We need a remote-control robot puppy for children of three and up. We'd build it for a big toy brand that reopens the price with us every autumn, at about 100,000 sets a year. They want it under $14 ex works, remote included, so anything that costs money and isn't seen or felt has to go. It should drive about at a quarter of a metre a second or more, turn on the spot, sit, lie down within a second and a half, do push-ups and dance. It should light its eyes, make sounds and notice a hand on its head. A child should also be able to turn its head a bit and twist its back half upside down, and it stays there.

The carton leaves 270 long, 230 wide and 280 mm high for the dog. Dog and remote with batteries should come to 900 g. The brand has cleared one kind of power for the dog: a single 3.7 V lithium cell, charged within two hours from a 5 V, 500 mA USB supply. We want an hour of play with the dog moving a third of the time. The remote has sixteen commands, takes two AAA cells (10.5 by 44.5 mm) and stays under 120 mm long.

It's for dry indoor floors, and it will be abused. Assume a child pulls or pushes a paw with 40 N while holding the rest, and nothing may break. Nose, ears and the like must stay on at 90 N. Battery covers need a tool, and their screws mustn't drop out. It has to pass EN 71-1 and EN IEC 62115. We're a plastics moulder with hand assembly benches: our tools take two slides at most, and we can't weld plastic.

**Design reasoning**

**How a puppy moves with few motors**

The price and the 900 g both count motors. A true walker needs at least two driven joints a leg, so eight motors, and it still wouldn't glide at 0.25 m/s. I make each leg one rigid piece with a wheel for a paw. Both front legs sit on one cross shaft and both hind legs on another. Two motors set the pose and two drive the front wheels. Driving the rear wheels as well would add 34 g of motors before any gears, and the mass budget has no room for it. All four are the same 130-size brushed motor, 20 by 15 by 25 mm.

The carton sets the stance: wheelbase 170 mm, track about 162 mm, leg axes 103 mm above the floor. The axle lies 82 mm from the shoulder axis and 83 mm from the hip's. With wheels of 55 mm, the dog comes out about 240 long, 203 wide and 249 high.

**Getting up off the floor**

The hardest pose is lying flat with both pairs splayed. The front wheels are then 81 mm ahead of the shoulders. I take 0.8 kg for the dog, with 55% on the front pair because of the head: 0.8 × 9.81 × 0.55 = 4.3 N, and 4.3 × 0.081 = 0.35 N m.

The motor gives 0.9 mN m at 9,900 rpm and 0.58 A. A single-start worm on 28 teeth, two stages of 32:10 and one of 36:10 make 1032:1. With 45% through the worm and 95% through each later stage, that is 0.9 × 1032 × 0.386 = 0.36 N m, and about 0.55 N m at the 0.83 A limit. When a leg motor and the wheel motor on the same bridge chip both pull, each is held to 0.66 A and the leg has an estimated 0.42 N m, still enough. The speed is 58 degrees a second, so the 55 degrees down to the floor take about a second. The chest then clears the floor by about 4 mm.

A plain spur train would be more efficient, but it would need current to hold a pose. The 500 mAh cell has none to spare for a dog that sits still. The worm's lead angle is only 5.7 degrees, below the friction angle of 6.8 that 45% implies, so it holds with the power off.

**A child's hand on a paw**

Because the worm locks, a forced leg would break the train. The paw reaches 111 mm from its axis, so 40 N makes 4.4 N m. The output gear's roots see about 25 MPa at 0.7 N m, which would become some 157 MPa, too much for nylon. Each output gear therefore drives its shaft through sprung dogs. A 49 N spring on twelve 45-degree dogs at a mean radius of 8.15 mm slips at 49 × 0.00815 × 1.5 = 0.60 N m with a friction of 0.2, but at 0.54 N m with 0.15, below the motor's peak. The spring must be set by measured slip.

After the slip, a lug on each hub meets a rib in the torso: at 60 degrees, or at 40 degrees backward on the front legs, whose knees would otherwise reach the chest. Nothing slips between the two legs of a pair. There the 5 mm hexagonal shaft and 20 mm of hexagon in each acetal hub carry the load, up to about 5 N m. A second clutch for each pair would cost parts, but it is needed if the hubs, still to be tested, bear less than 4.4 N m. That stays open.

**Driving and turning**

A motor in line with the wheel would need 34 mm with its shaft, plus walls. The shin is only about 28 mm thick at the foot, so each leg would grow by some 10 mm and the gears would have about 6 mm left of the carton's 230. I lay the motor along the shin with a worm and one 32:10 stage, 89.6:1. That gives 110 rpm, or 0.32 m/s. A smaller sprung clutch slips at 0.07 to 0.09 N m, above the 0.053 N m peak.

To turn on the spot, the front wheels must drag the rear ones sideways. Each pushes with 0.053 / 0.0275 = 1.9 N. With half the weight behind, the rear friction may be (2 × 1.9 × 0.081) / (3.9 × 0.17) = 0.46 at most. The front wheels carry about 2 N each, so their tyres need a friction near 1 to pass on all of that push. So the front tyres are soft TPE and the rear ones hard ABS.

For price, wheel motion is timed, with no encoder. The leg poses do need feedback, so a bronze wiper runs over ten segments of a small board, and each commanded pose is an edge between two segments.

**Twisting by hand**

The waist is a hollow acetal spigot, keyed in the rump and turning in the chest through 180 degrees between stops. If one rear wheel carries its axle's load alone, the waist sees 3.9 × 0.081 = 0.32 N m. A 4 mm ball under a 10 N spring holds an estimated 0.35 N m. The neck turns 30 degrees each way on a friction O-ring. The leads pass through the middle of waist and neck, so the stops protect them from winding up. Wheel leads run up the hollow legs and through the front hubs. Slit silicone sleeves hold the leads at these joints.

**Shells from straight-opening tools**

At 100,000 sets a year nearly everything visible is injection moulded. Torso, head, legs and remote are pairs of ABS half shells with 0.6 degrees of draft, so each tool opens across its seam. Whether any other piece needs more than two slides must still be worked out. Head and torso are 2.1 mm thick, legs and remote 2.2 mm. Half the bearing lies in each shell and costs no extra part. We can't weld, so the halves are screwed. Screw wells rise past the seam in the torso and the back of the head, which keeps the bosses behind show faces short.

Shoulder and hip each have a nylon gearbox of the same design, and the gears are moulded acetal and nylon. The cross shafts are sawn from drawn hexagon bar and the rear axles cold headed. The visor is smoked polycarbonate over a black mask that keeps the three rows of lamps apart. The ears' TPE roots are trapped between the head shells, the tail's root has barbs and a 3 mm steel pin, and the nose is screwed from behind.

I buy motors, screws, pins, switches, loudspeaker and cell. The cell lies under a belly door, whose two ribs keep its plug in place. The remote's two AAA cells lie side by side behind a similar door, under a board with sixteen silicone keys. Both doors have necked screws that stay in the door. A copper foil under the crown senses a hand.

**Putting it together**

Gearboxes and legs are built first, then keyed together on the cross shafts. The lower torso shells take the gearboxes; then detent, spigot and main board drop in from above. The main board's plugs go in while the chest is open, the head's last. Eight screws from below close the torso, and the same eight open it for repair.

**Check against the brief**

- Size: met, about 240 × 203 × 249 mm in 270 × 230 × 280. Remote: met, 107 mm long of 120, two AAA cells, sixteen keys.
- Mass: open. My estimate is 899 g, with only 1 g to spare. To be weighed, and if it is over, the remote's walls must be thinner. With walls of 2.2 mm in head and torso it would be about 905 g; 2.1 mm saves about 600 cm² × 0.01 cm × 1.05 g/cm³ = 6 g.
- Speed: met by calculation, 0.32 m/s against 0.25. Lying down: met by calculation, about 1 s against 1.5.
- Turning on the spot: to be tested. It fails where rear friction passes 0.46, or sooner if the front tyres slip. Then one pair of tyres needs another material.
- Sitting, push-ups and dancing: within the legs' torque and range, to be tested with the eyes, sounds and touch.
- Head and waist: 30 degrees each way and 180 degrees, met. Their hold is to be tested; the waist's 0.35 N m is an estimate barely above 0.32, and may need a stronger spring.
- An hour of play: to be tested. Two motors a third of the time take 0.39 A, and lit lamps 0.05 A. From 400 mAh that would give about 55 minutes, and sound and radio would take some of that. The cell therefore has 500 mAh, which leaves 0.5 − 0.44 = 0.06 A for sound and radio, whose draw must still be measured. It is 1 mm thicker than one of 400 mAh, and the belly lies as much lower, together with its switch board, since the hip's gearbox lies right above the bay. Driving without a pause empties the cell in about 25 minutes.
- Charging: 500 mAh at 0.4 A is 75 minutes plus the final taper. At 0.3 A it would be 100. The two hours are to be tested.
- 40 N on a paw: missed at the waist's stop, otherwise to be tested. Swinging a leg makes 4.4 N m, against about 5 N m between the legs of a pair. If the forced leg's own stop rib takes it alone, it sees (4.4 − 0.6) / 0.0185 = 205 N, and the stress at its root must be worked out. A rear paw also loads the waist's stop rib with 40 × 131 / 15.1 = 347 N, or 83 MPa on 1.2 × 3.5 mm. That is nearly twice what ABS bears, so this rib must be thicker. A sideways push on a tread bends the 3 mm axle with 40 × 27.5 / 2.65 = 415 MPa, and a slanting pull on the tyre's outer edge, 34.7 mm from the bearing, with 40 × 34.7 / 2.65 = 524 MPa, which may leave an untreated axle bent. Front and rear axles are therefore of boron steel, quenched and tempered to yield at 640 MPa or more, as 8.8 screws do, for slightly more money.
- 90 N pull, EN 71-1 and EN IEC 62115: to be tested. Battery covers: met, tool needed and screws captive (2.2 mm thread, 1.8 mm hole).
- $14: not costed yet, which must be done before release. Four equal motors, idle rear wheels, one gearbox design for both leg pairs and no wheel encoders serve it. The 66 screws work against it, and many of them are the price of having no welding.

design.py (build123d, millimetres) builds the pieces and their assembly, and ends with product, the parts list, where each made piece names the folder of its shop programs. Its other words: bodies: what moves as one, the first standing still; joins: how the copies of a body hold; joints: a tree, each at 0 in the pose drawn; stops: copies that meet at the end of a range; couples: gears, screws, belts and cables; followers: pushed along until they touch; rolls: how it runs on the floor; springs: their two ends; cables: drawn only; order: each copy with the way it comes from, and how far; show: about six seconds of the product at work; along: threaded on before the wire is fixed; beside: lies by the product; yearly: how many are made in a year; spec: the ratings, loads, sizes and flows of such a product; drives: what moves each axis. Part 1 of 3:

FILE: design.py
"""Remote-control robot puppy with its remote."""

import math
from bisect import bisect
from functools import cache
from itertools import accumulate

from build123d import *


# ---------------------------------------------------------------- skeleton: the dog looks along -y, its left side is +x
WHEEL_R = 27.5
LEG_DROP = 75.5  # leg axis above wheel axle
AXIS_Z = WHEEL_R + LEG_DROP  # shoulders, waist and hips
SHOULDER_Y, HIP_Y = -51, 51
NECK_Y, HEAD_UP = -56, 96  # neck axis; middle of the skull above the waist axis
LEG_X = 55  # seam of the legs
FRONT_AXLE, REAR_AXLE = (-33, -LEG_DROP), (35, -LEG_DROP)  # from the leg's axis: backward, up
SHOULDER_RANGE, HIP_RANGE, LEG_STOP, NECK_TURN, WAIST_TURN = (-55, 35), (-35, 55), 60, 30, 180
KNEE_STOP = 40  # the front legs stop here backward, before their knees meet the chest

# ---------------------------------------------------------------- mouldings: a shell's seam lies on z = 0, the half with the lip above it
WALL, RIB, DRAFT = 2.2, 1.4, 0.6
BODY_WALL = 2.1  # of head and torso
TALL_RIB, RIB_DRAFT = 1.2, 0.5  # a rib from the seam to the shell, at its free edge
LIP, LIP_IN, REBATE_IN = 1.2, 1.08, 1.02  # height of the lip; its outside and the rebate, from the skin
SEAT = LIP + 2  # screw heads bear so far below the seam
WELL_BLEND = 0.5  # rounds the feather edge where a well breaks through a steep skin
# Tapping screws: thread, length, head, head height, pilot, clearance hole, boss, well
BIG, SMALL = (2.6, 8, 4.9, 2.1, 2.08, 2.9, 5.2, 5.5), (2.2, 6.5, 4.2, 1.8, 1.75, 2.5, 4.4, 4.8)
SUNK, SUNK_NECK = (2.2, 8, 3.8, 1.1), (1.6, 3.6)  # the doors' captive countersunk screws; the plain neck's diameter and end

# ---------------------------------------------------------------- head: x across, y up, z forward, from the middle of the skull
# A round shell's cage runs from the seam to the crown: height, half width, low end, widest place, high end. Fullness 2 is an ellipse.
HEAD_FULL = (2.15, 2.1)
FACE = [(0, 46.5, -48, -2, 50), (14, 46, -47.5, -2, 49.5), (35, 42.5, -45.5, -9, 42), (48, 34, -43.5, -18, 27), (60, 26, -34, -12, 7), (66, 13, -25, -11, 3)]
SKULL = [(0, 46.5, -48, -2, 50), (9, 46, -47.5, -2, 49.5), (32, 35, -35, -1, 38), (46, 20, -20, 0, 22)]
# The screws of head and torso: place, and how far the well rises past the seam, so that the boss behind a show face is short and hollow.
HEAD_SCREWS = {(10, 42.7): 0, (-10, 42.7): 0, (29, -25): 36, (-29, -25): 36}
CROWN_X, CROWN_FLOOR, CROWN_W = 10, 48, 1.6  # the two grooves that mark the touch zone
THROAT_Y, THROAT_AF = -44.5, 18  # the flat inside the chin, and the square of the neck post
THRUST_D, THRUST_Y = 28.6, -48.3  # the ring under the chin, which turns on the collar
VISOR_EDGE = [(0, 39.5, 36), (10, 39.3, 34.5), (19, 38, 31), (28, 34.5, 25.5), (35, 28, 22.5), (39.5, 19, 24), (40.5, 10.5, 29.5), (37.5, 3.5, 39), (31.5, 1.2, 47), (24, 2.5, 55), (15, 5.8, 59), (7, 7.4, 60.3), (0, 7.7, 60.6)]
VISOR_APEX = (0, 15, -5)  # the visor's conical seat points here
VISOR_T, MASK_IN, MASK_OUT = 2, 3.7, 2.14
VISOR_SCREW, VISOR_BOSS_Z = (0, 20.5), 39
VISOR_PILOT = 1.95  # wider than in ABS, since polycarbonate cracks under a lasting strain
EYE_X = 21.5
HEART = [(0, 14.4), (1.5, 14.8), (4, 16), (7, 18.4), (8.6, 21.8), (7.8, 25), (5, 26.8), (2, 26.4), (0, 25)]
BROW = [(-8.2, 30.8), (-6, 32.4), (-2, 33), (2, 32.3), (5, 30.5), (4.4, 29.2), (1.5, 29.7), (-2, 30.2), (-5.4, 29.9), (-7.6, 29.5)]
CHEEK = [(0, 7.3), (7, 8.7), (9.5, 11.4), (5, 10.8), (1, 10.6), (-4, 11), (-8, 12), (-5, 8.8)]
BAFFLE_Y, EYE_BOARD_Z, EYE_POSTS = (13.2, 28), 24, [(8, 20.5), (-8, 20.5)]
EYE_BOARD = [(0, 35.5), (19, 35.5), (28, 27), (28, 6), (0, 6)]
NOSE = ([(0, 8.3), (8, 7.8), (13.3, 4.8), (12.3, -2), (7, -7.6), (0, -9.6), (-7, -7.6), (-12.3, -2), (-13.3, 4.8), (-8, 7.8)], (0, 0), (8.5, 0), (8.5, 0), (2.5, 2.5))
NOSE_Y, NOSE_Z, NOSE_TILT, NOSE_FOOT = -5, 61, -0.22, 56
# Half of a soft loop, from top to bottom: a point of its outside and one of its hole. Its bend is (along, outward).
EAR = [((0, 0), (0, -16)), ((11, -4), (5.5, -18)), ((18, -15), (10.5, -25)), ((22, -32), (14, -35)), ((22.5, -48), (15, -47)), ((19.5, -61), (13, -57)), ((12, -70), (7, -63)), ((0, -73), (0, -65))]
EAR_BEND, EAR_THICK = [(0, 0), (-15, 5.4), (-35, 8.6), (-73, 10)], 6
EAR_AT = (42.6, 28, 3.8)  # top of the ear
EAR_ROOT, EAR_ROOT_W, EAR_ROOT_H = -7, 10, 5
EAR_SEAT, EAR_SLOPE, EAR_GRIP, EAR_FOOT = -0.25, -0.42, 2.5, 4  # the skull's outside at the root, its slope, the groove for its wall, and the foot inside

# ---------------------------------------------------------------- torso: from the waist, along the product's axes
CHEST_FULL, RUMP_FULL = (2.3, 3.2), (2.2, 2.6)
CHEST_TOP = [(0, 45, -92, -48, 6), (9, 44.5, -91.5, -48, 5.5), (27, 35, -87, -51, 4), (36, 27, -82, -54, -8), (39, 21.5, -80, -56, -34), (48, 20, -78, -56, -36), (58, 19, -76, -56, -37), (62, 10, -66, -56, -46)]
NAPE = (28, 41)  # between these heights the chest's section turns into the round neck
CHEST_BOTTOM = [(0, 45, -92, -48, 6), (11, 44.5, -91.5, -48, 5.5), (27, 39.5, -83, -51, 0), (39.5, 22, -74, -53, -21)]
RUMP_TOP = [(0, 41.5, -45, 36, 99), (12, 41, -44.5, 36, 98.5), (28, 38, -23, 42, 89), (44, 14, 16, 45, 68)]
RUMP_BOTTOM = [(0, 41.5, -45, 36, 99), (12, 41, -44.5, 36, 98.5), (32, 38, -28, 41, 87), (40, 22, 0, 42, 68)]
WAIST_GAP, BELLY = 0.5, 36  # the flat belly
YOKE, YOKE_R = (-36, -12.5), 60  # the round facet under collar and bib: centre and radius
CHEST_PANEL = (14, -10, -70, 1.05)  # sunk panel: half width, top, rear end, depth
CHEST_SCREWS = {(24, -78): 6, (-24, -78): 6, (29, -15): 13, (-29, -15): 13}
RUMP_SCREWS = {(28, 13): 16, (-28, 13): 16, (20, 82): 13, (-20, 82): 13}
COLLAR_REAR, COLLAR_FRONT, COLLAR_Z = (-55.5, 16.5), (-65, 11), (41, 47.6)  # two circles (y, radius); floor and top
BIB = ([(0, -11), (7, -9.8), (11.3, -6), (12.3, 0), (11.3, 6), (7, 9), (0, 10), (-7, 9), (-11.3, 6), (-12.3, 0), (-11.3, -6), (-7, -9.8)], (0, 0), (7.6, 0.16), (4, 0), (2.6, 2))
BIB_AT, BIB_TILT = (-78, 28), 0.85
NECK_D, NECK_WALL, NECK_BORE, NECK_FOOT, NECK_FLANGE_D = 24, 3, 12.4, 30, 31
NECK_LUG, HUB_LUG, STOP_T = (20, 19), (90 - LEG_STOP, 20), 2  # stop lugs: half their angle, and radius; the ribs that they meet
NECK_RING, NECK_RING_Z, NECK_GROOVE = (21.5, 1.5), 32.6, (21.8, 2.1)  # friction O-ring, at the foot of the bearing, where the post bends least
PLAY = 0.3  # on the diameter of moulded bearings
BULKHEAD_X, BULKHEAD_W = (29.6, 29.6 + TALL_RIB), 17.5
RING_X, RING_D, RING_TIP_D = 32.2, 43.4, 35
HUB_X, HUB_D, HUB_FLANGE_D, HUB_PEG_R, HUB_WIRE_D, HUB_SEAT = 26.9, 27, 33, 8.2, 6, 5.5
WAIST_D, WAIST_BORE, WAIST_AF, WAIST_DISC_D, WAIST_LUG = 18, 12, 17.5, 27, (7, 17)
# Slit silicone tube, clipped round the leads at each joint once their plugs have passed its bore: bore, outside, length
SLEEVES = {"Waist": (7, 13, 5), "Neck": (7, 13, 5), "Hub": (2.5, 6.5, 4)}
WAIST_RIB, WAIST_DISC = (7.2, 7.2 + TALL_RIB), (2.7, 6.8)  # from the waist, on both sides
BALL_D, NOTCH, NOTCH_ANGLE, DETENT_END = 4, 1.2, 80, 24  # the detent stands under the waist's axis
DETENT_SPRING = (0.6, BALL_D, 6, 10.1)  # wire, outside, coils, free length
TAIL = [((0, 45), (0, 35)), ((6.5, 42), (2.5, 33.5)), ((10.5, 33), (4.3, 29.5)), ((11, 23), (4.7, 22)), ((9.5, 12), (3.5, 14)), ((7, 3.5), (2, 8.5)), ((4, 0), (1, 6.6)), ((0, -1), (0, 6))]
TAIL_BEND, TAIL_THICK = [(-3, 0), (18, 16), (45, 26)], 7
TAIL_AT, TAIL_ROOT = (84.5, 28), (11, 7, 11)  # the root's width, thickness and length
TAIL_PIN, TAIL_END = (3, 12, -12.6), -22  # the pin across the root: diameter, length, level; the root's end
SPEAKER_AT = (0, -53, -34.2)
# The main board stands across the chest, behind the gearbox, in slotted ribs: its half outline (x, z) and the y of its back
MAIN_BOARD, MAIN_BOARD_Y = [(0, -9), (28, -9), (28, -6), (30, -6), (30, -9), (33, -9), (33, 18), (25, 28), (0, 28)], -24.8
MAIN_FEET, MAIN_CLAWS, MAIN_RIB_W = (29, 4), (20, 24.5), 8  # the ribs below and above: x, and the z of their free edge; their width
MAIN_FEET_BACK = 7  # the lower ribs run back into the rear screw wells
BELLY_BOARD, BELLY_BOARD_Z, BELLY_POSTS = ((-23, 23), (9.2, 23.6)), -29.1, [(18.3, 19.5), (-18.3, 19.5)]
SWITCH_AT, SOCKET_AT, LAMP_AT = (-8, 14.5), (7.5, 14.5), (-0.4, 14.5)
CELL, CELL_AT, CELL_SWELL = (30, 36.5, 5), (-4.7, 45.3), 0.5
CELL_PLUG, CELL_PLUG_AT, PLUG_WINDOW = (9, 18, 4.4), (15.1, 44.5), (26.5, 32)  # the plug lies beside the cell, and its leads leave through the bay's roof
BAY = (20, 26, 64.5, 5.9)  # a battery bay: half width, both ends, depth
DOOR_T, DOOR_LEDGE, DOOR_HINGE, DOOR_EAR, TONGUE_W = 1.6, 2, 4, 4.8, 6
DOOR_COLLAR = (3.4, 0.8, 1.8)  # behind the door, round the screw's neck: outside, height, and a hole that the thread can't drop through
BOARD_T = 1.2
PLUGS = {"XH": (2.5, 9.8), "PH": (2, 8), "ZH": (1.5, 5.6), "PicoBlade": (1.25, 5.7)}  # pitch and mated height of JST XH (3 A), PH (2 A), ZH (1 A) and Molex PicoBlade (1 A)
# Sockets: the middle of the row of pins, series, ways, and the face (1) or back (-1) of the board. No two on a board are alike
MAIN_SOCKETS = {"power": (0, 15, "XH", 2, -1), "hip": (-15, 15, "PH", 4, -1), "shoulder": (15, 15, "PH", 5, 1), "left wheel": (26.5, 15, "PicoBlade", 2, 1),
                "right wheel": (-26.5, 15, "ZH", 2, 1), "speaker": (-23.5, 1, "PH", 2, 1), "head": (-12.5, 24.5, "ZH", 5, 1)}
BELLY_SOCKETS = {"cell": (-17.8, 12.8, "XH", 3, -1), "power": (18.2, 12.8, "XH", 2, -1)}
REMOTE_SOCKET = (37, -1, "PH", 2, -1)
EYE_WIRES, TRACK_WIRES, REMOTE_WIRES = [(x, 9) for x in (-4.5, -1.5, 1.5, 4.5)], [(10.6, 5), (10.6, 2)], 31  # where leads are soldered, and where the remote's turn

# ---------------------------------------------------------------- legs: x backward, y up, z outward, from the leg's axis on its seam
# Outline, middle, crown and its rise a mm upward for the outer and the inner half, and their fullness.
FRONT_THIGH = ([(2, 20.5), (-10, 18.5), (-18.5, 10), (-21, -2), (-19, -16), (-15, -27), (-6, -35), (6, -31), (13, -20), (18, -6), (19.5, 6), (13, 17)], (-1, -4), (14.5, 0), (11, 0), (2.8, 3.6))
# The heel stays inside the tyre's tread until the leg lies at the end of its range.
FRONT_SHIN = ([(-17, -32.5), (-24.5, -41), (-37, -48), (-48, -55), (-54, -67), (-53, -80), (-44, -92), (-28, -96), (-14.5, -91.5), (-5, -82), (2, -71.5), (7.5, -59), (9.5, -46), (6, -32), (-5, -25)], (-19, -66), (16, 0), (16.5, -0.07), (5, 4.8))
REAR_THIGH = ([(-12, 18), (-20, 7), (-19, -6), (-11, -19), (2, -25), (18, -26), (30, -17), (29, -2), (18, 13), (3, 21)], (3, -2), (17, 0), (11, 0), (2.5, 3.6))
REAR_SHIN = ([(23, -29), (22, -45), (18, -61), (16, -76), (20, -89), (32, -95), (45, -92), (55, -81), (58, -63), (55, -44), (46, -25), (33, -14)], (38, -57), (22, -0.17), (9, -0.03), (4.4, 4))
FRONT_KNEE, REAR_KNEE = (-6, -32), (32, -17)
KNEE_R, KNEE_DISC_R, KNEE_OUT, KNEE_IN = 13.3, 11.6, 18.5, 12
KNEE_BOSS, KNEE_DISH = (13, 0.13), (8.6, 0.8)  # inside a front knee: the boss's height and its rise a mm downward; the radius and depth of its dish
THIGH_IN, FOOT_OUT = 9.5, 11  # flats for the ring and the wheel
FRONT_LEG_SCREWS = [(-6, -29.5), (-43, -61.5), (-1.8, -70.6)]
HEEL_BLEND = 0.3  # rounds the thin lip of the last screw's well, in the heel
REAR_LEG_SCREWS = [REAR_KNEE, (35, -87), (38, -44)]
WHEEL_Z = FOOT_OUT + 0.6
RIM_FOOT_R, RIM_R, TYRE_Z, TYRE_SEAT_R, DRUM_R, CAP_TOP = 21.5, 25, (6, 22.4), 23.2, 21.3, 34.8
RIM_HUB_D, RIM_HUB_Z, AXLE_D, AXLE_DEPTH, PRESSED = 8, 22, 3, 12.7, 0.05
CAP_SEAT, CAP_PLAY = 1.6, 0.6  # under the screw in the middle of a front cap; on the diameter of a cap's lip

# ---------------------------------------------------------------- gearing: shafts along z, the motor's axis on z = 0
MOTOR_D, MOTOR_FLATS, MOTOR_L, MOTOR_BOSS, MOTOR_SHAFT = 20.1, 15.1, 25, 6.1, (2, 9)
MOTOR_RPM, WORKING_RPM = 13000, 9900
WORM_M, WORM_D, WORM_TEETH, WORM_Z, MOTOR_BACK = 0.5, 5, 28, (2, 14.8, 17.3), 11.5  # the worm's root, end of thread and tip, from the motor's front
SPUR_M, LAST_M, PINION, WHEEL, OUTPUT, SHIFT, BACKLASH = 0.6, 0.8, 10, 32, 36, 0.35, 0.12
WORM_GAP, SPUR_GAP, LAST_GAP = (WORM_D + WORM_M * WORM_TEETH) / 2, SPUR_M * (PINION + WHEEL) / 2, LAST_M * (PINION + OUTPUT) / 2
WORM_WHEEL_Z, SECOND_Z, THIRD_Z, OUTPUT_Z = (2, -2, -7.3), (-3.6, -7, -13.6), (-7.8, -13.2, -21.2), (-14.2, -19, -21.1)  # top, step, bottom
AXLE_GEAR_Z, GEAR_WEB, THIRD_GROOVE = (-2.8, -5.6, -7), 3, (2.9, 6.6)  # wide wheels are cored to this web
PIN_D, CASE_WALL, LUG_D, LUG_T = 2, 1.5, 5.8, 2
PIN_1 = (LAST_GAP * math.cos(math.radians(198)), LAST_GAP * math.sin(math.radians(198)))
PIN_2 = (PIN_1[0], PIN_1[1] + SPUR_GAP)
PINS = [(PIN_1, -24.5, 30), (PIN_2, -17.5, 22)]  # place, lower end, length
GEARBOX_X, GEARBOX_LUGS, GEARBOX_EAR = 5.5, [(-10.6, -22.4), (18.4, -0.9), (-29, 0.6)], (26.5, -16.7, -13.7)
SHAFT_AF, SHAFT_PLAY, SHAFT_BORE, SHAFT_L, JOURNAL_D, JOURNAL_Z = 5, 0.06, 6, 94, 8, 9.3  # the bore clears the hexagon's corners
# Slip clutches. Dogs: number, inner and outer radius, width, height. The staked head: diameter, underside, top. Washer: bore, outside, thickness. Spring: wire, outside, coils, free length.
CLUTCH_R, CLUTCH_DOGS, CLUTCH_HEAD = 10, (12, 6.5, 9.8, 2.6, 0.8), (9.8, -4.8, -4)
CLUTCH_WASHER, CLUTCH_SPRING = (8, 11, 1), (1.3, 11, 3, 14.9)
WHEEL_CLUTCH_R, WHEEL_CLUTCH_DOGS, WHEEL_CLUTCH_HEAD, WHEEL_CLUTCH_STEM = 6.5, (8, 3.8, 6.3, 2, 0.6), (6.6, 6.6, 7.4), 5.5
WHEEL_CLUTCH_WASHER, WHEEL_CLUTCH_SPRING = (5.3, 9, 1), (0.7, 7.4, 4, 13.8)
TRACK_Z, TRACK_POSTS, TRACK_R = 13.5, [(-1, 13.4), (-9.5, 4)], (6.3, 9.3)
TRACK_BOARD = [(-13, -12), (13, -12), (13, 11), (3, 11), (3, 17), (-13, 17)]  # notched for the leads of the main board
POSES = (-55, -45, -35, -20, 0, 20, 35, 45, 55)  # of a pair of legs: each is the edge between two segments of the track
WIPER_T, WIPER_Z, WIPER_PEGS = 0.15, 11, [(-10.6, 5.4), (-10.6, 9.4)]
WIPER_BASE, WIPER_FINGER, WIPER_BENDS, WIPER_R = ((-12.8, -8.2), (3.2, 11.6)), 1.2, (18, -40), 0.6
DRIVE_PIN, DRIVE_PIN_Z = (SPUR_GAP * math.sin(math.radians(12)), -SPUR_GAP * math.cos(math.radians(12))), (-8.6, 7.4)  # the wheel drive, from its axle
DRIVE_Z, DRIVE_TURN, DRIVE_LUGS, DRIVE_RIB, DRIVE_BOSS = -1, 85, [(16.5, -7.6), (-10.4, -8.6)], 26, (6.6, 11)
POSTURE_RATIO = WORM_TEETH * (WHEEL / PINION) ** 2 * OUTPUT / PINION
DRIVE_RATIO = WORM_TEETH * WHEEL / PINION

# ---------------------------------------------------------------- remote: x across, y up, z toward the thumbs
REMOTE = [(0, 24.6), (7, 24.6), (13, 24.7), (17.5, 26), (22.5, 27.5), (30, 27.7), (38, 27.5), (45, 26.3), (50, 21.5), (52.3, 10), (53.3, -3), (53, -14), (50, -22.5), (44, -26.7), (36, -27.5), (28, -27.6), (22, -27.2), (17.5, -25.7), (13, -24.4), (7, -24.3), (0, -24.3)]
REMOTE_TOP, REMOTE_BOTTOM, REMOTE_EDGE = 8, 18.4, 4
REMOTE_AT, REMOTE_TURN = (157, -43), 34
PANEL = [(0, 19.6), (15, 19.6), (21, 22.8), (39.5, 22.8), (45.5, 18), (47.5, 5), (46, -5), (39.5, -10), (16, -12), (0, -12)]
PANEL_T = 1.2
CORNER_LINE = [(56, -13.5), (36, -13.5), (24, -29)]
PAD_AT = (30.4, 6.3)
PAD_KEY = [(-4.6, 6.2), (4.6, 6.2), (10.3, 11.2), (7, 14.4), (-7, 14.4), (-10.3, 11.2)]
SIDE_KEY = [(6.6, -4), (11.3, -8.5), (14, -6), (15, 0), (14, 6), (11.3, 8.5), (6.6, 4)]
CENTRE_KEY = [(-4.7, -4.2), (4.7, -4.2), (4.7, 4.2), (-4.7, 4.2)]
MIDDLE_KEYS = [[(1.2, 10.6), (13, 10.6), (11.4, 17.4), (1.2, 17.4)], [(1.2, 1.6), (12.6, 1.6), (12.6, 8.6), (1.2, 8.6)], [(1.2, -7.2), (11.4, -7.2), (13, -0.4), (1.2, -0.4)]]
KEY_TOP, MAT_T, MAT = 9.2, 1, ((-46.6, 46.6), (-12.5, 22))
WEB_OUT, WEB_T, WEB_LEAN, KEY_TRAVEL, PILL = 0.8, 0.55, 26.6, 0.7, (3, 0.5)  # a key's web and its carbon pill
REMOTE_SCREWS = [(49, 2), (-49, 2), (42, -19.5), (-42, -19.5)]
REMOTE_BOARD, REMOTE_POSTS = [(0, 22), (41, 22), (46.5, 16), (46.5, -8), (42, -14), (14, -14), (14, -21.6), (0, -21.6)], [(16.4, 19.2), (-16.4, 19.2), (16.8, -9), (-16.8, -9)]
MAT_PINS = [(43, 18.5), (-43, 18.5), (43, -6.5), (-43, -6.5), (0, 20), (0, -10)]  # they hold the key mat on the board
REMOTE_SWITCH_AT = (0, -19.4)
AAA_D, AAA_L = 10.3, 44.3  # IEC R03
REMOTE_BAY, REMOTE_BAY_Y, CONTACT_T = (11.2, -25, 25, 10.8), 3, 0.4

# ---------------------------------------------------------------- bought units, from their data sheets
SPEAKER_D = 28  # outside diameter
SPEAKER_H = 5  # depth over all
SPEAKER_RIM = 2  # width of the gasket on the rim
SPEAKER_RIM_H = 0.6  # gasket thickness
SPEAKER_TRAY = 2.6  # basket depth, rim to floor
SPEAKER_FLOOR = 22  # diameter of the basket's floor
SPEAKER_CUP = 13.5  # magnet cup diameter
SPEAKER_VENT = 2.2  # vents in the floor
POWER_SWITCH_L = 8.6  # body length along the travel
POWER_SWITCH_W = 4.4  # body width
POWER_SWITCH_H = 4.5  # body height, along the lever
POWER_SWITCH_TURN = 0  # 0: lever up from the board, 90: lever level with the board
POWER_SWITCH_MID = 2.25  # height of the body's middle above the board
POWER_SWITCH_LEVER = 4  # how far the lever stands out
POWER_SWITCH_LEVER_X = 2  # lever size along the travel
POWER_SWITCH_LEVER_Y = 1.5  # lever size across
POWER_SWITCH_TRAVEL = 2  # travel from one position to the next
POWER_SWITCH_WAYS = 2  # positions
POWER_SWITCH_PINS = [[-2, 0], [0, 0], [2, 0]]  # pins' places on the board, x and y
POWER_SWITCH_PEGS = [-4.1, 4.1]  # x of the frame's solder legs, if it has them
POWER_SWITCH_PIN = 0.6  # pin width
REMOTE_SWITCH_L = 8.6  # body length along the travel
REMOTE_SWITCH_W = 4.4  # body width
REMOTE_SWITCH_H = 4.5  # body height, along the lever
REMOTE_SWITCH_TURN = 90  # 0: lever up from the board, 90: lever level with the board
REMOTE_SWITCH_MID = 2.2  # height of the body's middle above the board
REMOTE_SWITCH_LEVER = 4  # how far the lever stands out
REMOTE_SWITCH_LEVER_X = 2  # lever size along the travel
REMOTE_SWITCH_LEVER_Y = 1.5  # lever size across
REMOTE_SWITCH_TRAVEL = 2  # travel from one position to the next
REMOTE_SWITCH_WAYS = 2  # positions
REMOTE_SWITCH_PINS = [[-2, 0], [0, 0], [2, 0]]  # pins' places on the board, x and y
REMOTE_SWITCH_PEGS = [-4.1, 4.1]  # x of the frame's solder legs, if it has them
REMOTE_SWITCH_PIN = 0.6  # pin width
SWITCH_HOLES = [*((x, 0.9) for x, _ in POWER_SWITCH_PINS), *((x, 1.5) for x in POWER_SWITCH_PEGS)]


# ================================================================ shapes that several pieces share
def peg(at, z0, z1, d, draft=DRAFT):
    """A round feature along z: d across at z0, and narrower toward z1 (wider, with a negative draft)."""
    top, plane = d / 2 - abs(z1 - z0) * math.tan(math.radians(draft)), Plane((*at, z0), x_dir=(1, 0, 0), z_dir=(0, 0, z1 - z0))
    return Solid.make_cone(d / 2, top, abs(z1 - z0), plane) if draft else Solid.make_cylinder(d / 2, abs(z1 - z0), plane)


def rod(a, b, d):
    return Solid.make_cylinder(d / 2, (Vector(b) - Vector(a)).length, Plane(a, z_dir=Vector(b) - Vector(a)))


def block(xs, ys, zs):
    return Solid.make_box(*(abs(b - a) for a, b in (xs, ys, zs)), Plane((min(xs), min(ys), min(zs))))


def pad(xs, ys, z0, z1, draft=DRAFT, radius=0):
    """A rib or pocket along z: xs by ys at z0, with draft toward z1."""
    with BuildPart(mode=Mode.PRIVATE) as shape:
        with BuildSketch(Plane.XY.offset(z0)):
            with Locations((sum(xs) / 2, sum(ys) / 2)):
                size = abs(xs[1] - xs[0]), abs(ys[1] - ys[0])
                RectangleRounded(*size, radius) if radius else Rectangle(*size)
        extrude(amount=abs(z1 - z0), dir=(0, 0, z1 - z0), taper=draft)
    return shape.solid()


def turned(profile, at=(0, 0)):
    """A solid of revolution about z from (radius, z) corners."""
    return Solid.revolve(Face(Wire.make_polygon([(at[0] + r, at[1], z) for r, z in profile])), 360, Axis((*at, 0), (0, 0, 1)))


def polar(r, angle, about=(0, 0)):
    return about[0] + r * math.cos(math.radians(angle)), about[1] + r * math.sin(math.radians(angle))


def sector(radius, middle, half):
    """A slice of a circle, half degrees to each side of middle."""
    ends = [polar(radius, middle + s * half) for s in (-1, 0, 1)]
    return Face(Wire([Edge.make_line((0, 0), ends[0]), Edge.make_three_point_arc(*ends), Edge.make_line(ends[2], (0, 0))]))


def whole(half):
    """A closed outline from its +x half, which starts and ends on x = 0."""
    return [*half, *((-x, *rest) for x, *rest in half[-2:0:-1])]


def spaced(rows, count):
    """count + 1 rows at even steps along a list of rows."""
    run = [0, *accumulate(math.dist(a, b) for a, b in zip(rows, rows[1:]))]
    spots = [(min(bisect(run, s := run[-1] * k / count), len(rows) - 1) - 1, s) for k in range(count + 1)]
    return [[a + (b - a) * (s - run[i]) / (run[i + 1] - run[i]) for a, b in zip(rows[i], rows[i + 1])] for i, s in spots]


def eased(rows):
    """A cage with its corners cut until it is a smooth curve."""
    for _ in range(5):
        cuts = [[a + (b - a) * t for a, b in zip(p, q)] for p, q in zip(rows, rows[1:]) for t in (0.25, 0.75)]
        rows = [rows[0], *cuts[1:-1], rows[-1]]
    return rows


def outline(points, count):
    """Points at even steps on a smooth closed curve, anticlockwise. One that starts on the centre line crosses it level."""
    points = [Vector(p) for p in points]
    level = [Vector(math.copysign(1, points[1].X), 0)] * 2
    curve = Edge.make_spline(points, periodic=True) if points[0].X else Edge.make_spline([*points, points[0]], level, scale=False)
    ring = [curve.position_at(k / count) for k in range(count)]
    return ring if sum(a.cross(b).Z for a, b in zip(ring, ring[1:] + ring[:1])) > 0 else ring[::-1]


def oval(angle, fullness):
    c, s = math.cos(angle), math.sin(angle)
    k = (abs(c) ** fullness + abs(s) ** fullness) ** (-1 / fullness)
    return k * c, k * s


def surface(rings):
    """A smooth face through closed rings of points."""
    return Face.make_surface_from_array_of_points([[*ring, ring[0]] for ring in rings], tol=0.03, min_deg=3, max_deg=3)


def closed(faces):
    return Solid(Shell(faces)).fix()


def dome(rings, tip, inset, side, tilt=0):
    """Lofts rings from the seam at z = 0 to a tip, on that side of the seam. inset: how far inside the skin it lies."""
    grid = []
    for i, ring in enumerate(rings):
        row = []
        for j, p in enumerate(ring):
            up = (rings[i + 1][j] if i + 1 < len(rings) else tip) - rings[i - 1][j] if i else Vector(0, 0, 1)
            row.append(p - (ring[(j + 1) % len(ring)] - ring[j - 1]).cross(up).normalized() * inset)
        grid.append(row)
    grid.append([tip - Vector(0, 0, inset)] * len(rings[0]))
    skin = surface([[Vector(p.X, p.Y, side * p.Z + tilt * p.Y) for p in row] for row in grid])
    return closed([skin, Face(Wire([e for e in skin.edges() if e.is_closed and e.length > 1]))])


def cup(cage, fullness, inset, side, steps=36, nape=None):
    """A round shell's body from its cage."""
    high, _, _, mid, _ = cage[-1]
    rows = spaced(eased([*cage, (high, 0, mid, mid, mid)]), steps)[:-1]
    rings = []
    for h, a, lo, m, hi in rows:
        full = math.cos(math.pi / 2 * min(max((h - nape[0]) / (nape[1] - nape[0]), 0), 1)) ** 2 if nape else 1
        ovals = [oval(t, 2 + full * (fullness[math.sin(t) > 0] - 2)) for t in (math.tau * (k + 0.5) / 64 + math.pi / 2 for k in range(64))]
        rings.append([Vector(a * c, m + s * (hi - m if s > 0 else m - lo), h) for c, s in ovals])
    return dome(rings, Vector(0, mid, high), inset, side)


def pillow(shape, inset, side, tilt=0):
    """A cushion, such as half of a thigh: its outline swells to a crown."""
    points, middle, (high, rise), fullness = shape[0], Vector(shape[1]), shape[2 + (side < 0)], shape[4][side < 0]
    ring = outline(points, 72)
    reach = sum((p - middle).length for p in ring) / len(ring)
    curve = [(r * (reach - h * high * math.tan(math.radians(3 * DRAFT))), h * high) for r, h in (oval(math.pi * k / 200, fullness) for k in range(101))]
    rings = [[(q := middle + (p - middle) * r / reach) + Vector(0, 0, h * (1 + rise * (q.Y - middle.Y) / high)) for p in ring] for r, h in spaced(curve, 28)[:-1]]
    return dome(rings, middle + Vector(0, 0, high), inset, side, tilt)


def hoop(half, bend, thick):
    """A soft loop of rounded section, bent along its length."""
    rim, hole = (Edge.make_spline([Vector(p[k]) for p in half], [Vector(1, 0), Vector(-1, 0)], parameters=list(range(len(half))), scale=False) for k in (0, 1))
    rings = []
    for k in range(31):
        a, b = (e.position_at(k / 30) for e in (rim, hole))
        points = [((a + b) / 2 + (a - b) / 2 * c, s) for c, s in (oval(math.tau * j / 24 - math.pi / 2, 2.5) for j in range(24))]
        rings.append([Vector(p.X, p.Y, bent(bend, p.Y) + s * thick / 2) for p, s in points])
    skin = surface(rings)
    side = closed([skin, *(Face(Wire([e])) for e in skin.edges() if e.bounding_box().size.X < 0.001)])
    return one(side.fuse(side.mirror(Plane.YZ)))


def bent(bend, y):
    """Height of a loop's middle at y, on the curve through the points of bend."""
    return sum(z * math.prod((y - u) / (v - u) for u, _ in bend if u != v) for v, z in bend)


def behind(point, normal):
    """All that lies behind a plane."""
    return Plane(point, z_dir=normal).location * block((-300, 300), (-300, 300), (-300, 0))


def one(shapes):
    """The largest solid that a boolean leaves."""
    return max(shapes.solids(), key=lambda s: s.volume)


def grown(ring, by):
    """An anticlockwise ring of points, moved outward."""
    return [p + (ring[(k + 1) % len(ring)] - ring[k - 1]).cross(Vector(0, 0, 1)).normalized() * by for k, p in enumerate(ring)]


def patch(ring):
    return Face(Wire([Edge.make_spline(ring, periodic=True)]))


def prism(face, z0, z1, draft=0):
    with BuildPart(mode=Mode.PRIVATE) as shape:
        extrude(Pos(0, 0, z0) * face, abs(z1 - z0), dir=(0, 0, z1 - z0), taper=draft)
    return shape.solid()


def figure(corners, radius, grow=0):
    """A polygon with round corners."""
    with BuildSketch(mode=Mode.PRIVATE) as sketch:
        Polygon(*(corners if sum(a[0] * b[1] - a[1] * b[0] for a, b in zip(corners, corners[1:] + corners[:1])) > 0 else corners[::-1]), align=None)
        fillet(sketch.vertices(), radius)
        if grow:
            offset(amount=grow)
    return sketch.face()


def hexagon(af):
    """Flats toward x."""
    return Face(Wire.make_polygon([polar(af / math.sqrt(3), 30 + 60 * k) for k in range(6)]))


def shaft_seat(low, high, *ends):
    """The hexagon that keys a piece on the cross shaft, and the round bores that lead to it from its ends."""
    return [prism(hexagon(SHAFT_AF + SHAFT_PLAY), low, high), *(peg((0, 0), high if end > high else low, end, SHAFT_BORE, -DRAFT) for end in ends)]


def seam(body, z0, z1):
    """A body's face on the seam, drawn out from z0 to z1."""
    return prism(next(f for f in body.faces().filter_by(Plane.XY) if abs(f.center().Z) < 0.001), z0, z1)


def shell(skin, side, inside=(), thick=WALL):
    """A half shell with the bosses and ribs inside it. The upper half has the lip, the lower one the rebate."""
    outer, room = skin(0, side), skin(thick, side)
    outer = outer.fuse(seam(skin(LIP_IN, side), 0, -LIP)) if side > 0 else outer.cut(seam(skin(REBATE_IN, side), 0, -LIP))
    room = one(room.fuse(seam(room, 0, -2 * LIP * side)))
    for feature in inside:
        room = Compound(room.cut(feature).solids())
    return one(one(outer).cut(*room.solids()))


def ceiling(body, at, side=1):
    """How far a body reaches along z over a point."""
    return side * max(side * p.Z for p, _ in body.find_intersection_points(Axis((*at, 0), (0, 0, 1))))


def post(at, z0, z1, screw=BIG):
    """A screw boss with its free end at z0."""
    return peg(at, z0, z1, screw[6], -DRAFT)


def pilot(room, at, z0, side=1, screw=BIG, d=None):
    """A boss's hole, cored down to the wall."""
    reach = min(side * ceiling(room, polar(1.2, a, at), side) for a in (0, 90, 180, 270))
    return peg(at, z0 - side * 0.01, z0 + side * min(reach - side * z0, 10 * screw[4]), d or screw[4])


def well(at, screw=BIG, rise=0, thick=RIB):
    """The tube round a screw in a lower half."""
    return peg(at, rise + 1, -70, screw[7] + 2 * thick, -DRAFT)


def well_tops(screws):
    """The ends of the wells that rise past the seam."""
    return [peg(at, rise - LIP, -LIP - 1, BIG[7] + 2 * RIB - 0.1, -DRAFT) for at, rise in screws.items() if rise]


def rises(places):
    """The wells of a plain list of places end at the seam."""
    return places if isinstance(places, dict) else dict.fromkeys(places, 0)


def well_holes(places, screw=BIG):
    return [hole for at, rise in rises(places).items() for hole in (peg(at, rise - SEAT, -70, screw[7], -DRAFT), peg(at, rise, rise - SEAT - 1, screw[5], 0))]


def well_mouths(part, places):
    """The edges where the wells break through the skin of a lower half."""
    return [min((e for e in part.edges() if e.is_closed and math.dist(tuple(e @ 0)[:2], at) < BIG[7]), key=lambda e: (e @ 0).Z) for at in places]


def posts(screws):
    """The bosses of an upper half, each down to its well."""
    return [post(at, rise - LIP if rise else -2, 60) for at, rise in screws.items()]


def pilots(room, screws):
    return [pilot(room, at, rise - LIP) for at, rise in screws.items()]


def wall(xs, ys, side):
    """A rib from the seam to the shell."""
    return pad(xs, ys, -side * (LIP + 0.5), side * 60, -RIB_DRAFT)


# ================================================================ skins: the outside at inset 0, the room inside at inset WALL or BODY_WALL
@cache
def head_skin(inset, side):
    return cup(FACE if side > 0 else SKULL, HEAD_FULL, inset, side)


def yoke(inset):
    return rod((-60, *YOKE), (60, *YOKE), 2 * (YOKE_R - inset))


def collar_plan(grow):
    (y0, r0), (y1, r1) = COLLAR_REAR, COLLAR_FRONT
    lean = math.degrees(math.asin((r0 - r1) / (y0 - y1)))
    with BuildSketch(mode=Mode.PRIVATE) as plan:
        with BuildLine():
            rear = ThreePointArc(*(polar(r0 + grow, a, (0, y0)) for a in (-lean, 90, 180 + lean)))
            front = ThreePointArc(*(polar(r1 + grow, a, (0, y1)) for a in (180 + lean, 270, -lean)))
            Line(rear @ 1, front @ 0)
            Line(front @ 1, rear @ 0)
        make_face()
    return plan.face()


def waist_side(inset, way, side):
    """All on the chest's (-1) or the rump's (1) side of the waist."""
    return behind((0, way * (WAIST_GAP / 2 + inset), 0), (0, -way, side * math.tan(math.radians(DRAFT))))


@cache
def chest_skin(inset, side):
    body = cup(CHEST_TOP, CHEST_FULL, inset, side, 50, NAPE) if side > 0 else cup(CHEST_BOTTOM, CHEST_FULL, inset, side)
    body = one(body & waist_side(inset, -1, side))
    if side > 0:
        body = one(body - (block((-50, 50), (-110, YOKE[0] + 8), (5, 80)) - yoke(inset)))
        body = one(body & behind((0, 0, COLLAR_Z[0] - inset), (0, 0, 1)) if inset else body - prism(collar_plan(0), COLLAR_Z[0], 60, -DRAFT))
    return body


@cache
def rump_skin(inset, side):
    body = one(cup(RUMP_TOP if side > 0 else RUMP_BOTTOM, RUMP_FULL, inset, side) & waist_side(inset, 1, side))
    return body if side > 0 else one(body & behind((0, 0, inset - BELLY), (0, 0, -1)))


def knee_face(knee, inset):
    """The sloping face of the boss inside a front knee."""
    high, rise = KNEE_BOSS
    return Plane((*knee, inset - high), x_dir=(1, 0, 0), z_dir=(0, rise, -1))


def leg_skin(thigh, shin, knee, axle, inset, side, boss=False):
    end = KNEE_OUT if side > 0 else KNEE_IN
    cone = [(KNEE_DISC_R - 1.5 - inset, KNEE_OUT), (0, KNEE_OUT)] if boss else [(KNEE_DISC_R - inset * 0.8, end - inset), (0, end - inset)]
    barrel = turned([(r, side * z) for r, z in [(0, 0), (KNEE_R - inset, 0), (KNEE_R - inset - 0.3, end - 3 - inset / 4), *cone]], knee)
    if boss:
        barrel = one(barrel & behind(knee_face(knee, inset).origin, knee_face(knee, inset).z_dir))
    upper, lower = pillow(thigh, inset, side), pillow(shin, inset, side)
    if side > 0:
        lower -= turned([(0, FOOT_OUT - inset), (RIM_FOOT_R + 1.8 + inset / 1.7, FOOT_OUT - inset), (RIM_FOOT_R + 13 + inset * 1.15, FOOT_OUT + 20), (0, FOOT_OUT + 20)], axle)
    else:
        upper &= behind((0, 0, inset - THIGH_IN), (0, 0, -1))
    return one(one(upper).fuse(barrel, one(lower)))


@cache
def front_skin(inset, side):
    return leg_skin(FRONT_THIGH, FRONT_SHIN, FRONT_KNEE, FRONT_AXLE, inset, side, side < 0)


@cache
def rear_skin(inset, side):
    return leg_skin(REAR_THIGH, REAR_SHIN, REAR_KNEE, REAR_AXLE, inset, side)


@cache
def remote_skin(inset, side):
    high, ring, lean = REMOTE_TOP if side > 0 else REMOTE_BOTTOM, outline(whole(REMOTE), 150), math.tan(math.radians((5 if side > 0 else 2) * DRAFT))
    straight = high - REMOTE_EDGE
    edge = [(straight * lean + REMOTE_EDGE - c, straight + s) for c, s in (polar(REMOTE_EDGE - inset, 5 * k) for k in range(19))]
    skin = surface([[p + Vector(0, 0, side * z) for p in grown(ring, -d)] for d, z in spaced([(inset, 0), *edge], 30)])
    return closed([skin, *(Face(Wire([e])) for e in skin.edges() if e.is_closed)])


# ================================================================ head
def visor_cone(grow=0, back=0):
    """The cone that parts the visor from the face."""
    apex, far = Vector(VISOR_APEX), 75
    ring = grown(outline([apex + (Vector(p) - apex) * ((far - apex.Z) / (p[2] - apex.Z)) for p in whole(VISOR_EDGE)], 60), grow)
    return Pos(0, 0, -back) * Solid.make_loft([patch([apex + (p - apex) * 0.15 for p in ring]).outer_wire(), patch(ring).outer_wire()], ruled=True)


def nose_room(grow, down):
    """The nose's outline from its sloping floor forward."""
    rings = [[p + Vector(0, NOSE_Y, NOSE_Z - down + up + NOSE_TILT * p.Y) for p in grown(outline(NOSE[0], 40), grow + up * math.tan(math.radians(2 * DRAFT)))] for up in (0, 20)]
    return Solid.make_loft([patch(ring).outer_wire() for ring in rings], ruled=True)


def ear_slots(grow=0):
    y = EAR_AT[1] + EAR_ROOT
    return [block((s * (EAR_AT[0] - 7), s * 52), (y - EAR_ROOT_H / 2 - grow, y + EAR_ROOT_H / 2 + grow), (-LIP - 0.1 - grow, EAR_AT[2] + EAR_ROOT_W / 2 + grow)) for s in (1, -1)]


def throat(side, grow=0):
    """The notch for the neck post's square, with draft toward the seam."""
    half = THROAT_AF / 2 + 0.03 + grow
    return pad((-half, half), (-54, THROAT_Y + 1), side * (half + 0.07), -side * 2 * LIP, -DRAFT)


def head_common(side):
    """The flat in the chin for the neck post; the notch for it, the room for its flange, and the crown's grooves."""
    lean = math.tan(math.radians(DRAFT))
    flat = behind((0, THROAT_Y, 0), (0, 1, side * lean))
    grooves = [block((x - CROWN_W / 2, x + CROWN_W / 2), (CROWN_FLOOR - 1, 55), (-3 * side, 25 * side)) - behind((0, CROWN_FLOOR, 0), (0, 1, side * lean)) for x in (CROWN_X, -CROWN_X)]
    return flat, [throat(side), rod((0, THROAT_Y + 0.01, 0), (0, THROAT_Y + 4, 0), NECK_D + 0.4), *grooves]


def thrust_ring(side):
    """Half of the ring under the chin"""
    ring = one(rod((0, THRUST_Y - 1, 0), (0, THROAT_Y + 1, 0), THRUST_D) & behind((0, 0, 0), (0, 0, -side)))
    return one(one(ring & behind((0, THRUST_Y, 0), (0, -1, side * math.tan(math.radians(DRAFT))))) - head_skin(LIP_IN / 2, side))


def make_face_shell():
    flat, cuts = head_common(1)
    nose = (0, NOSE_Y)
    with BuildPart() as face:
        add(shell(head_skin, 1, [flat, nose_room(1.7, 1.6), peg(nose, NOSE_FOOT - 2, 64, BIG[7] + 2 * RIB + 0.4, -DRAFT), *posts(HEAD_SCREWS)], BODY_WALL))
        add(thrust_ring(1))
        add([visor_cone(), nose_room(0.12, 0)], mode=Mode.SUBTRACT)
        add([peg(nose, NOSE_FOOT, 70, BIG[6] + 0.3, -DRAFT), peg(nose, NOSE_FOOT - 3, NOSE_FOOT + 1, BIG[5], 0)], mode=Mode.SUBTRACT)
        add([*cuts, *ear_slots(0.05), *pilots(head_skin(BODY_WALL, 1), HEAD_SCREWS)], mode=Mode.SUBTRACT)
    return face.part


def make_skull_shell():
    flat, cuts = head_common(-1)
    with BuildPart() as skull:
        add(shell(head_skin, -1, [flat, *(well(at, BIG, rise) for at, rise in HEAD_SCREWS.items())], BODY_WALL))
        add([thrust_ring(-1), *well_tops(HEAD_SCREWS)])
        add([*cuts, *ear_slots(0.05), *well_holes(HEAD_SCREWS)], mode=Mode.SUBTRACT)
        fillet(well_mouths(skull.part, HEAD_SCREWS), WELL_BLEND)
    return skull.part


def make_visor():
    with BuildPart() as visor:
        add(head_skin(-0.1, 1) & visor_cone(-0.08))
        add(head_skin(VISOR_T, 1) - post(VISOR_SCREW, VISOR_BOSS_Z, 60, SMALL), mode=Mode.SUBTRACT)
        add(pilot(head_skin(VISOR_T, 1), VISOR_SCREW, VISOR_BOSS_Z, 1, SMALL, VISOR_PILOT), mode=Mode.SUBTRACT)
    return visor.part


def eye_window(name, hand, grow=0):
    """A heart or an arc of the left (1) or the right (-1) eye, with draft toward the front."""
    ring = outline({"heart": whole(HEART), "brow": BROW, "cheek": CHEEK}[name], 48)
    rings = [[Vector(hand * (EYE_X + p.X), p.Y, z) for p in grown(ring, grow + (NOSE_FOOT - z) * math.tan(math.radians(DRAFT)))] for z in (EYE_BOARD_Z - 1, NOSE_FOOT + 1)]
    ends = [Edge.make_spline(points, periodic=True, parameters=list(range(len(ring) + 1))) for points in rings]
    return closed([Face.make_surface_from_curves(*ends), *(Face(Wire([end])) for end in ends)])


def make_eye_mask():
    """The black mask behind the visor, whose baffles keep the lamps apart"""
    seat = VISOR_BOSS_Z - 1.6
    inside = [pad((-27.5, 27.5), (y - 0.5, y + 0.5), EYE_BOARD_Z, 70, -DRAFT) for y in BAFFLE_Y]
    inside += [peg(VISOR_SCREW, seat, 60, SMALL[7] + 2.6, -DRAFT), *(post(at, EYE_BOARD_Z, 70, SMALL) for at in EYE_POSTS)]
    with BuildPart() as mask:
        add(one(one(head_skin(MASK_OUT, 1) & visor_cone(1.3, 1)) - one(head_skin(MASK_IN, 1).cut(*inside))))
        add([eye_window(name, hand) for name in ("heart", "brow", "cheek") for hand in (1, -1)], mode=Mode.SUBTRACT)
        add([peg(VISOR_SCREW, VISOR_BOSS_Z, 60, SMALL[7], -DRAFT), peg(VISOR_SCREW, seat - 1, VISOR_BOSS_Z + 1, SMALL[5], 0), nose_room(1.9, 1.8)], mode=Mode.SUBTRACT)
        add([pilot(head_skin(MASK_IN, 1), at, EYE_BOARD_Z, 1, SMALL) for at in EYE_POSTS], mode=Mode.SUBTRACT)
    return mask.part


def lens(name, hand):
    with BuildPart() as part:
        add(head_skin(MASK_OUT, 1) & eye_window(name, hand, -0.04))
        add(head_skin(MASK_IN, 1), mode=Mode.SUBTRACT)
    return part.part


def make_heart_left():
    return lens("heart", 1)


def make_heart_right():
    return lens("heart", -1)


def make_brow_left():
    return lens("brow", 1)


def make_brow_right():
    return lens("brow", -1)


def make_cheek_left():
    return lens("cheek", 1)


def make_cheek_right():
    return lens("cheek", -1)


def make_nose():
    foot = NOSE_FOOT - NOSE_Z
    with BuildPart() as nose:
        add(pillow(NOSE, 0, 1, NOSE_TILT))
        add(pillow(NOSE, 1.6, 1, NOSE_TILT), mode=Mode.SUBTRACT)
        add(post((0, 0), foot, NOSE[2][0] - 0.9))
        add(peg((0, 0), foot, NOSE[2][0] - 2, BIG[4]), mode=Mode.SUBTRACT)
    return nose.part


def make_ear():
    half = EAR_ROOT_H / 2
    flank = [(half + 2.2, 2.5), (half + 2.2, 0), (half, 0), (half, -EAR_GRIP), (half + 2, -EAR_GRIP), (half + 2, -EAR_GRIP - EAR_FOOT)]
    with BuildPart() as ear:
        add(hoop(EAR, EAR_BEND, EAR_THICK))
        with BuildSketch(Plane.YZ):  # the root: a shoulder, a neck through the skull, and a foot that lies inside it
            Polygon(*((EAR_ROOT + y, EAR_SEAT + EAR_SLOPE * y + z) for y, z in [*((-y, z) for y, z in flank), *flank[::-1]]), align=None)
        extrude(amount=EAR_ROOT_W / 2, both=True, taper=2 * DRAFT)
    return ear.part


def make_touch_foil():
    with BuildPart() as foil:
        add(head_skin(MASK_OUT, 1) & block((-6, 6), (30, 60), (3, 22)))
        add(head_skin(MASK_OUT + 0.15, 1), mode=Mode.SUBTRACT)
    return foil.part


def board(corners, radius, holes, bore=0, switch=None):
    with BuildPart() as part:
        with BuildSketch():
            add(figure(corners, radius))
            for at in holes:
                with Locations(at):
                    Circle(SMALL[5] / 2, mode=Mode.SUBTRACT)
            if bore:
                Circle(bore / 2, mode=Mode.SUBTRACT)
            for x, d in SWITCH_HOLES if switch else ():
                with Locations((switch[0] + x, switch[1])):
                    Circle(d / 2, mode=Mode.SUBTRACT)
        extrude(amount=BOARD_T)
    return part.part


def oblong(xs, ys):
    return [(xs[0], ys[0]), (xs[1], ys[0]), (xs[1], ys[1]), (xs[0], ys[1])]


def turned_over(points):
    return [(-x, y) for x, y in points]


def sided(half):
    """A polygon from its +x half, without the two points on x = 0."""
    return [p for p in whole(half) if p[0]]


def make_eye_board():
    return board(sided(EYE_BOARD), 1.5, EYE_POSTS)

# ================================================================ neck
def make_neck_post():
    """About the neck axis, with heights from the waist axis. Its shoulders lean a little, for draft"""
    chin, r, flange, flat = HEAD_UP + THRUST_Y - 0.1, NECK_D / 2, NECK_FLANGE_D / 2, THROAT_AF / 2
    top, (groove, wide), bore = HEAD_UP + THROAT_Y + 0.1, NECK_GROOVE, NECK_D / 2 - NECK_WALL
    with BuildPart() as neck:
        with BuildSketch(Plane.XZ):
            foot, low, high = NECK_FOOT - 0.1, NECK_RING_Z - wide / 2, NECK_RING_Z + wide / 2
            Polygon((bore + 0.1, foot - 2.5), (flange, foot - 2.2), (flange, foot - 0.15), (r, foot), (r, low - 0.05), (groove / 2 + 0.3, low), (groove / 2, low + 0.3), (groove / 2, high - 0.3), (groove / 2 + 0.3, high), (r, high + 0.05),
                    (r, chin - 0.15), (flat - 1, chin), (flat - 1, top), (r, top + 0.15), (r, top + 2.5), (r - 0.4, top + 2.85), (NECK_BORE / 2, top + 3), (NECK_BORE / 2 + 0.1, chin - 1), (bore - 0.1, chin - 4), align=None)
        revolve(axis=Axis.Z)
        add(prism(sector(NECK_LUG[1], 90, NECK_LUG[0]), foot - 2.18, foot - 0.17) - peg((0, 0), 0, NECK_FOOT, NECK_D, 0))  # stop lug
        with BuildSketch(Plane.XY.offset(chin - 0.5)):  # the square that the head grips
            Polygon(*whole([(0, -flat), (flat - 1.8, 0.1 - flat), (flat, 1.9 - flat), (flat, flat - 1.9), (flat - 1.8, flat - 0.1), (0, flat)]), align=None)
            Circle(flat - 1.2, mode=Mode.SUBTRACT)
        extrude(amount=top - chin + 1)
    return neck.part


def make_collar():
    floor, top = COLLAR_Z
    with BuildPart() as collar:
        add(prism(collar_plan(-0.05), 25, top, DRAFT))
        fillet(collar.edges().group_by(Axis.Z)[-1], 0.6)
        add([Pos(0, *BIB_AT) * pillow(BIB, 0, side, BIB_TILT) for side in (1, -1)])
        add(yoke(-0.05) & behind((0, 0, floor + 0.05), (0, 0, 1)), mode=Mode.SUBTRACT)
        add([prism(collar_plan(-WALL), 25, top - WALL, DRAFT), peg((0, NECK_Y), floor, 60, NECK_D + PLAY + 0.1, 0)], mode=Mode.SUBTRACT)
    return collar.part


# ================================================================ torso
def bulkheads(y, side, stop=LEG_STOP):
    """The walls that the leg hubs turn in, each with the rib that stops a forced leg."""
    walls = [wall((s * BULKHEAD_X[0], s * BULKHEAD_X[1]), (y - BULKHEAD_W, y + BULKHEAD_W), side) for s in (1, -1)]
    face = y + 0.05 - HUB_LUG[1] * math.sin(math.radians(LEG_STOP - stop))
    return walls + [pad((s * HUB_X, s * (BULKHEAD_X[0] + 0.5)), (face, face + STOP_T), side * (HUB_FLANGE_D / 2 + 0.4), side * 60, -DRAFT) for s in (1, -1)]


def ring_notches(y, grow=0, reach=55):
    return [rod((s * (RING_X - 0.15), y, 0), (s * reach, y, 0), RING_D + 0.8 + grow) for s in (1, -1)]


def leg_bores(y):
    return [*ring_notches(y), *(rod((s * (HUB_X + 1), y, 0), (s * (RING_X + 1), y, 0), HUB_D + PLAY) for s in (1, -1))]


def waist_rib(way, side):
    """The second bearing of the waist, in the chest (-1) or the rump (1)."""
    return wall((-WAIST_LUG[1], WAIST_LUG[1]), [way * y for y in WAIST_RIB], side)


def waist_stops():
    """In the lower chest: the two stops of the waist, and the upright pocket of its detent with the spring's seat."""
    across, half = (-WAIST_RIB[0] - 0.5, -1.5), BALL_D / 2 + 0.2
    ribs = [(WAIST_DISC_D / 2 + 1, -WAIST_LUG[0] / 2 - 0.05), (half, -WAIST_DISC_D / 2 - 0.1)]
    return [*(pad((s * x, s * (x + TALL_RIB)), across, z, -60, -RIB_DRAFT) for x, z in ribs for s in (1, -1)), pad((-TALL_RIB / 2, TALL_RIB / 2), across, -DETENT_END, -60, -RIB_DRAFT)]


def board_ribs(x, edge, end, back):
    """Two ribs across the main board, from their free edge to end; they reach so far back from its middle."""
    middle = MAIN_BOARD_Y - BOARD_T / 2
    return [pad((s * x - RIB / 2, s * x + RIB / 2), (middle - MAIN_RIB_W / 2, middle + back), edge, end, -RIB_DRAFT) for s in (1, -1)]


def board_slots(x, floor, edge):
    """The slots in them, with their lead-ins."""
    middle, half, way = MAIN_BOARD_Y - BOARD_T / 2, BOARD_T / 2 + 0.08, math.copysign(1, edge - floor)
    flank = [(half, floor), (half + 0.1, edge - way * 0.7), (half + 0.7, edge + way * 0.1)]
    return [Solid.extrude(Face(Wire.make_polygon([(s * x - 1.5, middle + y, z) for y, z in [*flank, *((-y, z) for y, z in flank[::-1])]])), (3, 0, 0)) for s in (1, -1)]


def waist_bore():
    return rod((0, 1, 0), (0, -WAIST_RIB[1] - 1, 0), WAIST_D + PLAY)


def waist_hexagon(grow=0, reach=3):
    """Its corners lie on the seam, and are cut straight across the lip."""
    af = WAIST_AF + 0.2 + grow
    key = Plane.XZ.location * prism(Rot(0, 0, 90) * hexagon(af), reach, -WAIST_RIB[1] - 1)
    return one(key.fuse(block((-af / math.sqrt(3), af / math.sqrt(3)), (-reach, WAIST_RIB[1] + 1), (-LIP - 0.1 - grow, 0))))


def gearbox_post(y):
    return GEARBOX_X, y + GEARBOX_EAR[0]


def make_chest_top():
    stops = [Pos(0, NECK_Y) * Rot(0, 0, -s * (NECK_TURN + NECK_LUG[0])) * pad((s * 0.03, s * 11), (NECK_FLANGE_D / 2 + 0.4, NECK_FLANGE_D / 2 + 0.4 + STOP_T), NECK_FOOT - 2.2, 50, -DRAFT) for s in (1, -1)]
    inside = [*posts(CHEST_SCREWS), peg((0, NECK_Y), NECK_FOOT, 50, NECK_D + 2 * WALL, -DRAFT), *board_ribs(*MAIN_CLAWS, 50, MAIN_RIB_W / 2)]
    with BuildPart() as chest:
        add(shell(chest_skin, 1, [*inside, *stops, *bulkheads(SHOULDER_Y, 1), waist_rib(-1, 1)], BODY_WALL))
        add([*leg_bores(SHOULDER_Y), waist_bore(), peg((0, NECK_Y), COLLAR_Z[0] + 1, 25, NECK_D + PLAY - 0.1, -DRAFT)], mode=Mode.SUBTRACT)
        add([*pilots(chest_skin(BODY_WALL, 1), CHEST_SCREWS), *board_slots(MAIN_CLAWS[0], MAIN_BOARD[-1][1] + 0.15, MAIN_CLAWS[1])], mode=Mode.SUBTRACT)
    return chest.part


def make_chest_bottom():
    (*at, seat), mount = SPEAKER_AT, gearbox_post(SHOULDER_Y)
    half, top, rear, deep = CHEST_PANEL
    with BuildSketch(Plane.XZ.offset(-rear)) as panel:
        add(figure([(-half, top), (-half - 2, -50), (half + 2, -50), (half, top)], 4))
    with BuildPart() as chest:
        inside = [*(well(p, BIG, rise) for p, rise in CHEST_SCREWS.items()), post(mount, GEARBOX_EAR[1], -50), peg(at, seat + 2, -50, SPEAKER_D + 0.3 + 2 * RIB, -DRAFT)]
        add(shell(chest_skin, -1, [*inside, *bulkheads(SHOULDER_Y, -1, KNEE_STOP), waist_rib(-1, -1), *waist_stops()], BODY_WALL))
        add([*well_tops(CHEST_SCREWS), *(one(rib & chest_skin(WALL / 2, -1).fuse(seam(chest_skin(WALL / 2, -1), 0, 20))) for rib in board_ribs(*MAIN_FEET, -50, MAIN_FEET_BACK))])
        add(board_slots(MAIN_FEET[0], MAIN_BOARD[2][1], MAIN_FEET[1]), mode=Mode.SUBTRACT)
        add([*leg_bores(SHOULDER_Y), waist_bore(), *well_holes(CHEST_SCREWS), pilot(chest_skin(BODY_WALL, -1), mount, GEARBOX_EAR[1], -1)], mode=Mode.SUBTRACT)
        fillet(well_mouths(chest.part, CHEST_SCREWS), WELL_BLEND)
        add([peg(at, seat, seat + 3, SPEAKER_D + 0.3, -DRAFT), one(peg(at, seat + 1, -50, SPEAKER_D - 3) & chest_skin(BODY_WALL - 0.1, -1))], mode=Mode.SUBTRACT)
        with BuildSketch(Plane.XY.offset(seat)):  # the speaker's grille
            for k, length in ((-2, 12), (-1, 18), (0, 20), (1, 18), (2, 12)):
                with Locations((at[0], at[1] + 4 * k)):
                    SlotOverall(length, 2)
        extrude(amount=-10, mode=Mode.SUBTRACT)
        add(Solid.extrude(panel.sketch.face(), (0, -30, 0)) - chest_skin(deep, -1), mode=Mode.SUBTRACT)
    return chest.part


def tail_socket(grow, z0):
    w, t, _ = TAIL_ROOT
    return pad((-w / 2 - grow, w / 2 + grow), (TAIL_AT[0] - t / 2 - grow, TAIL_AT[0] + t / 2 + grow), z0, 45, -DRAFT, 1.5 + grow)
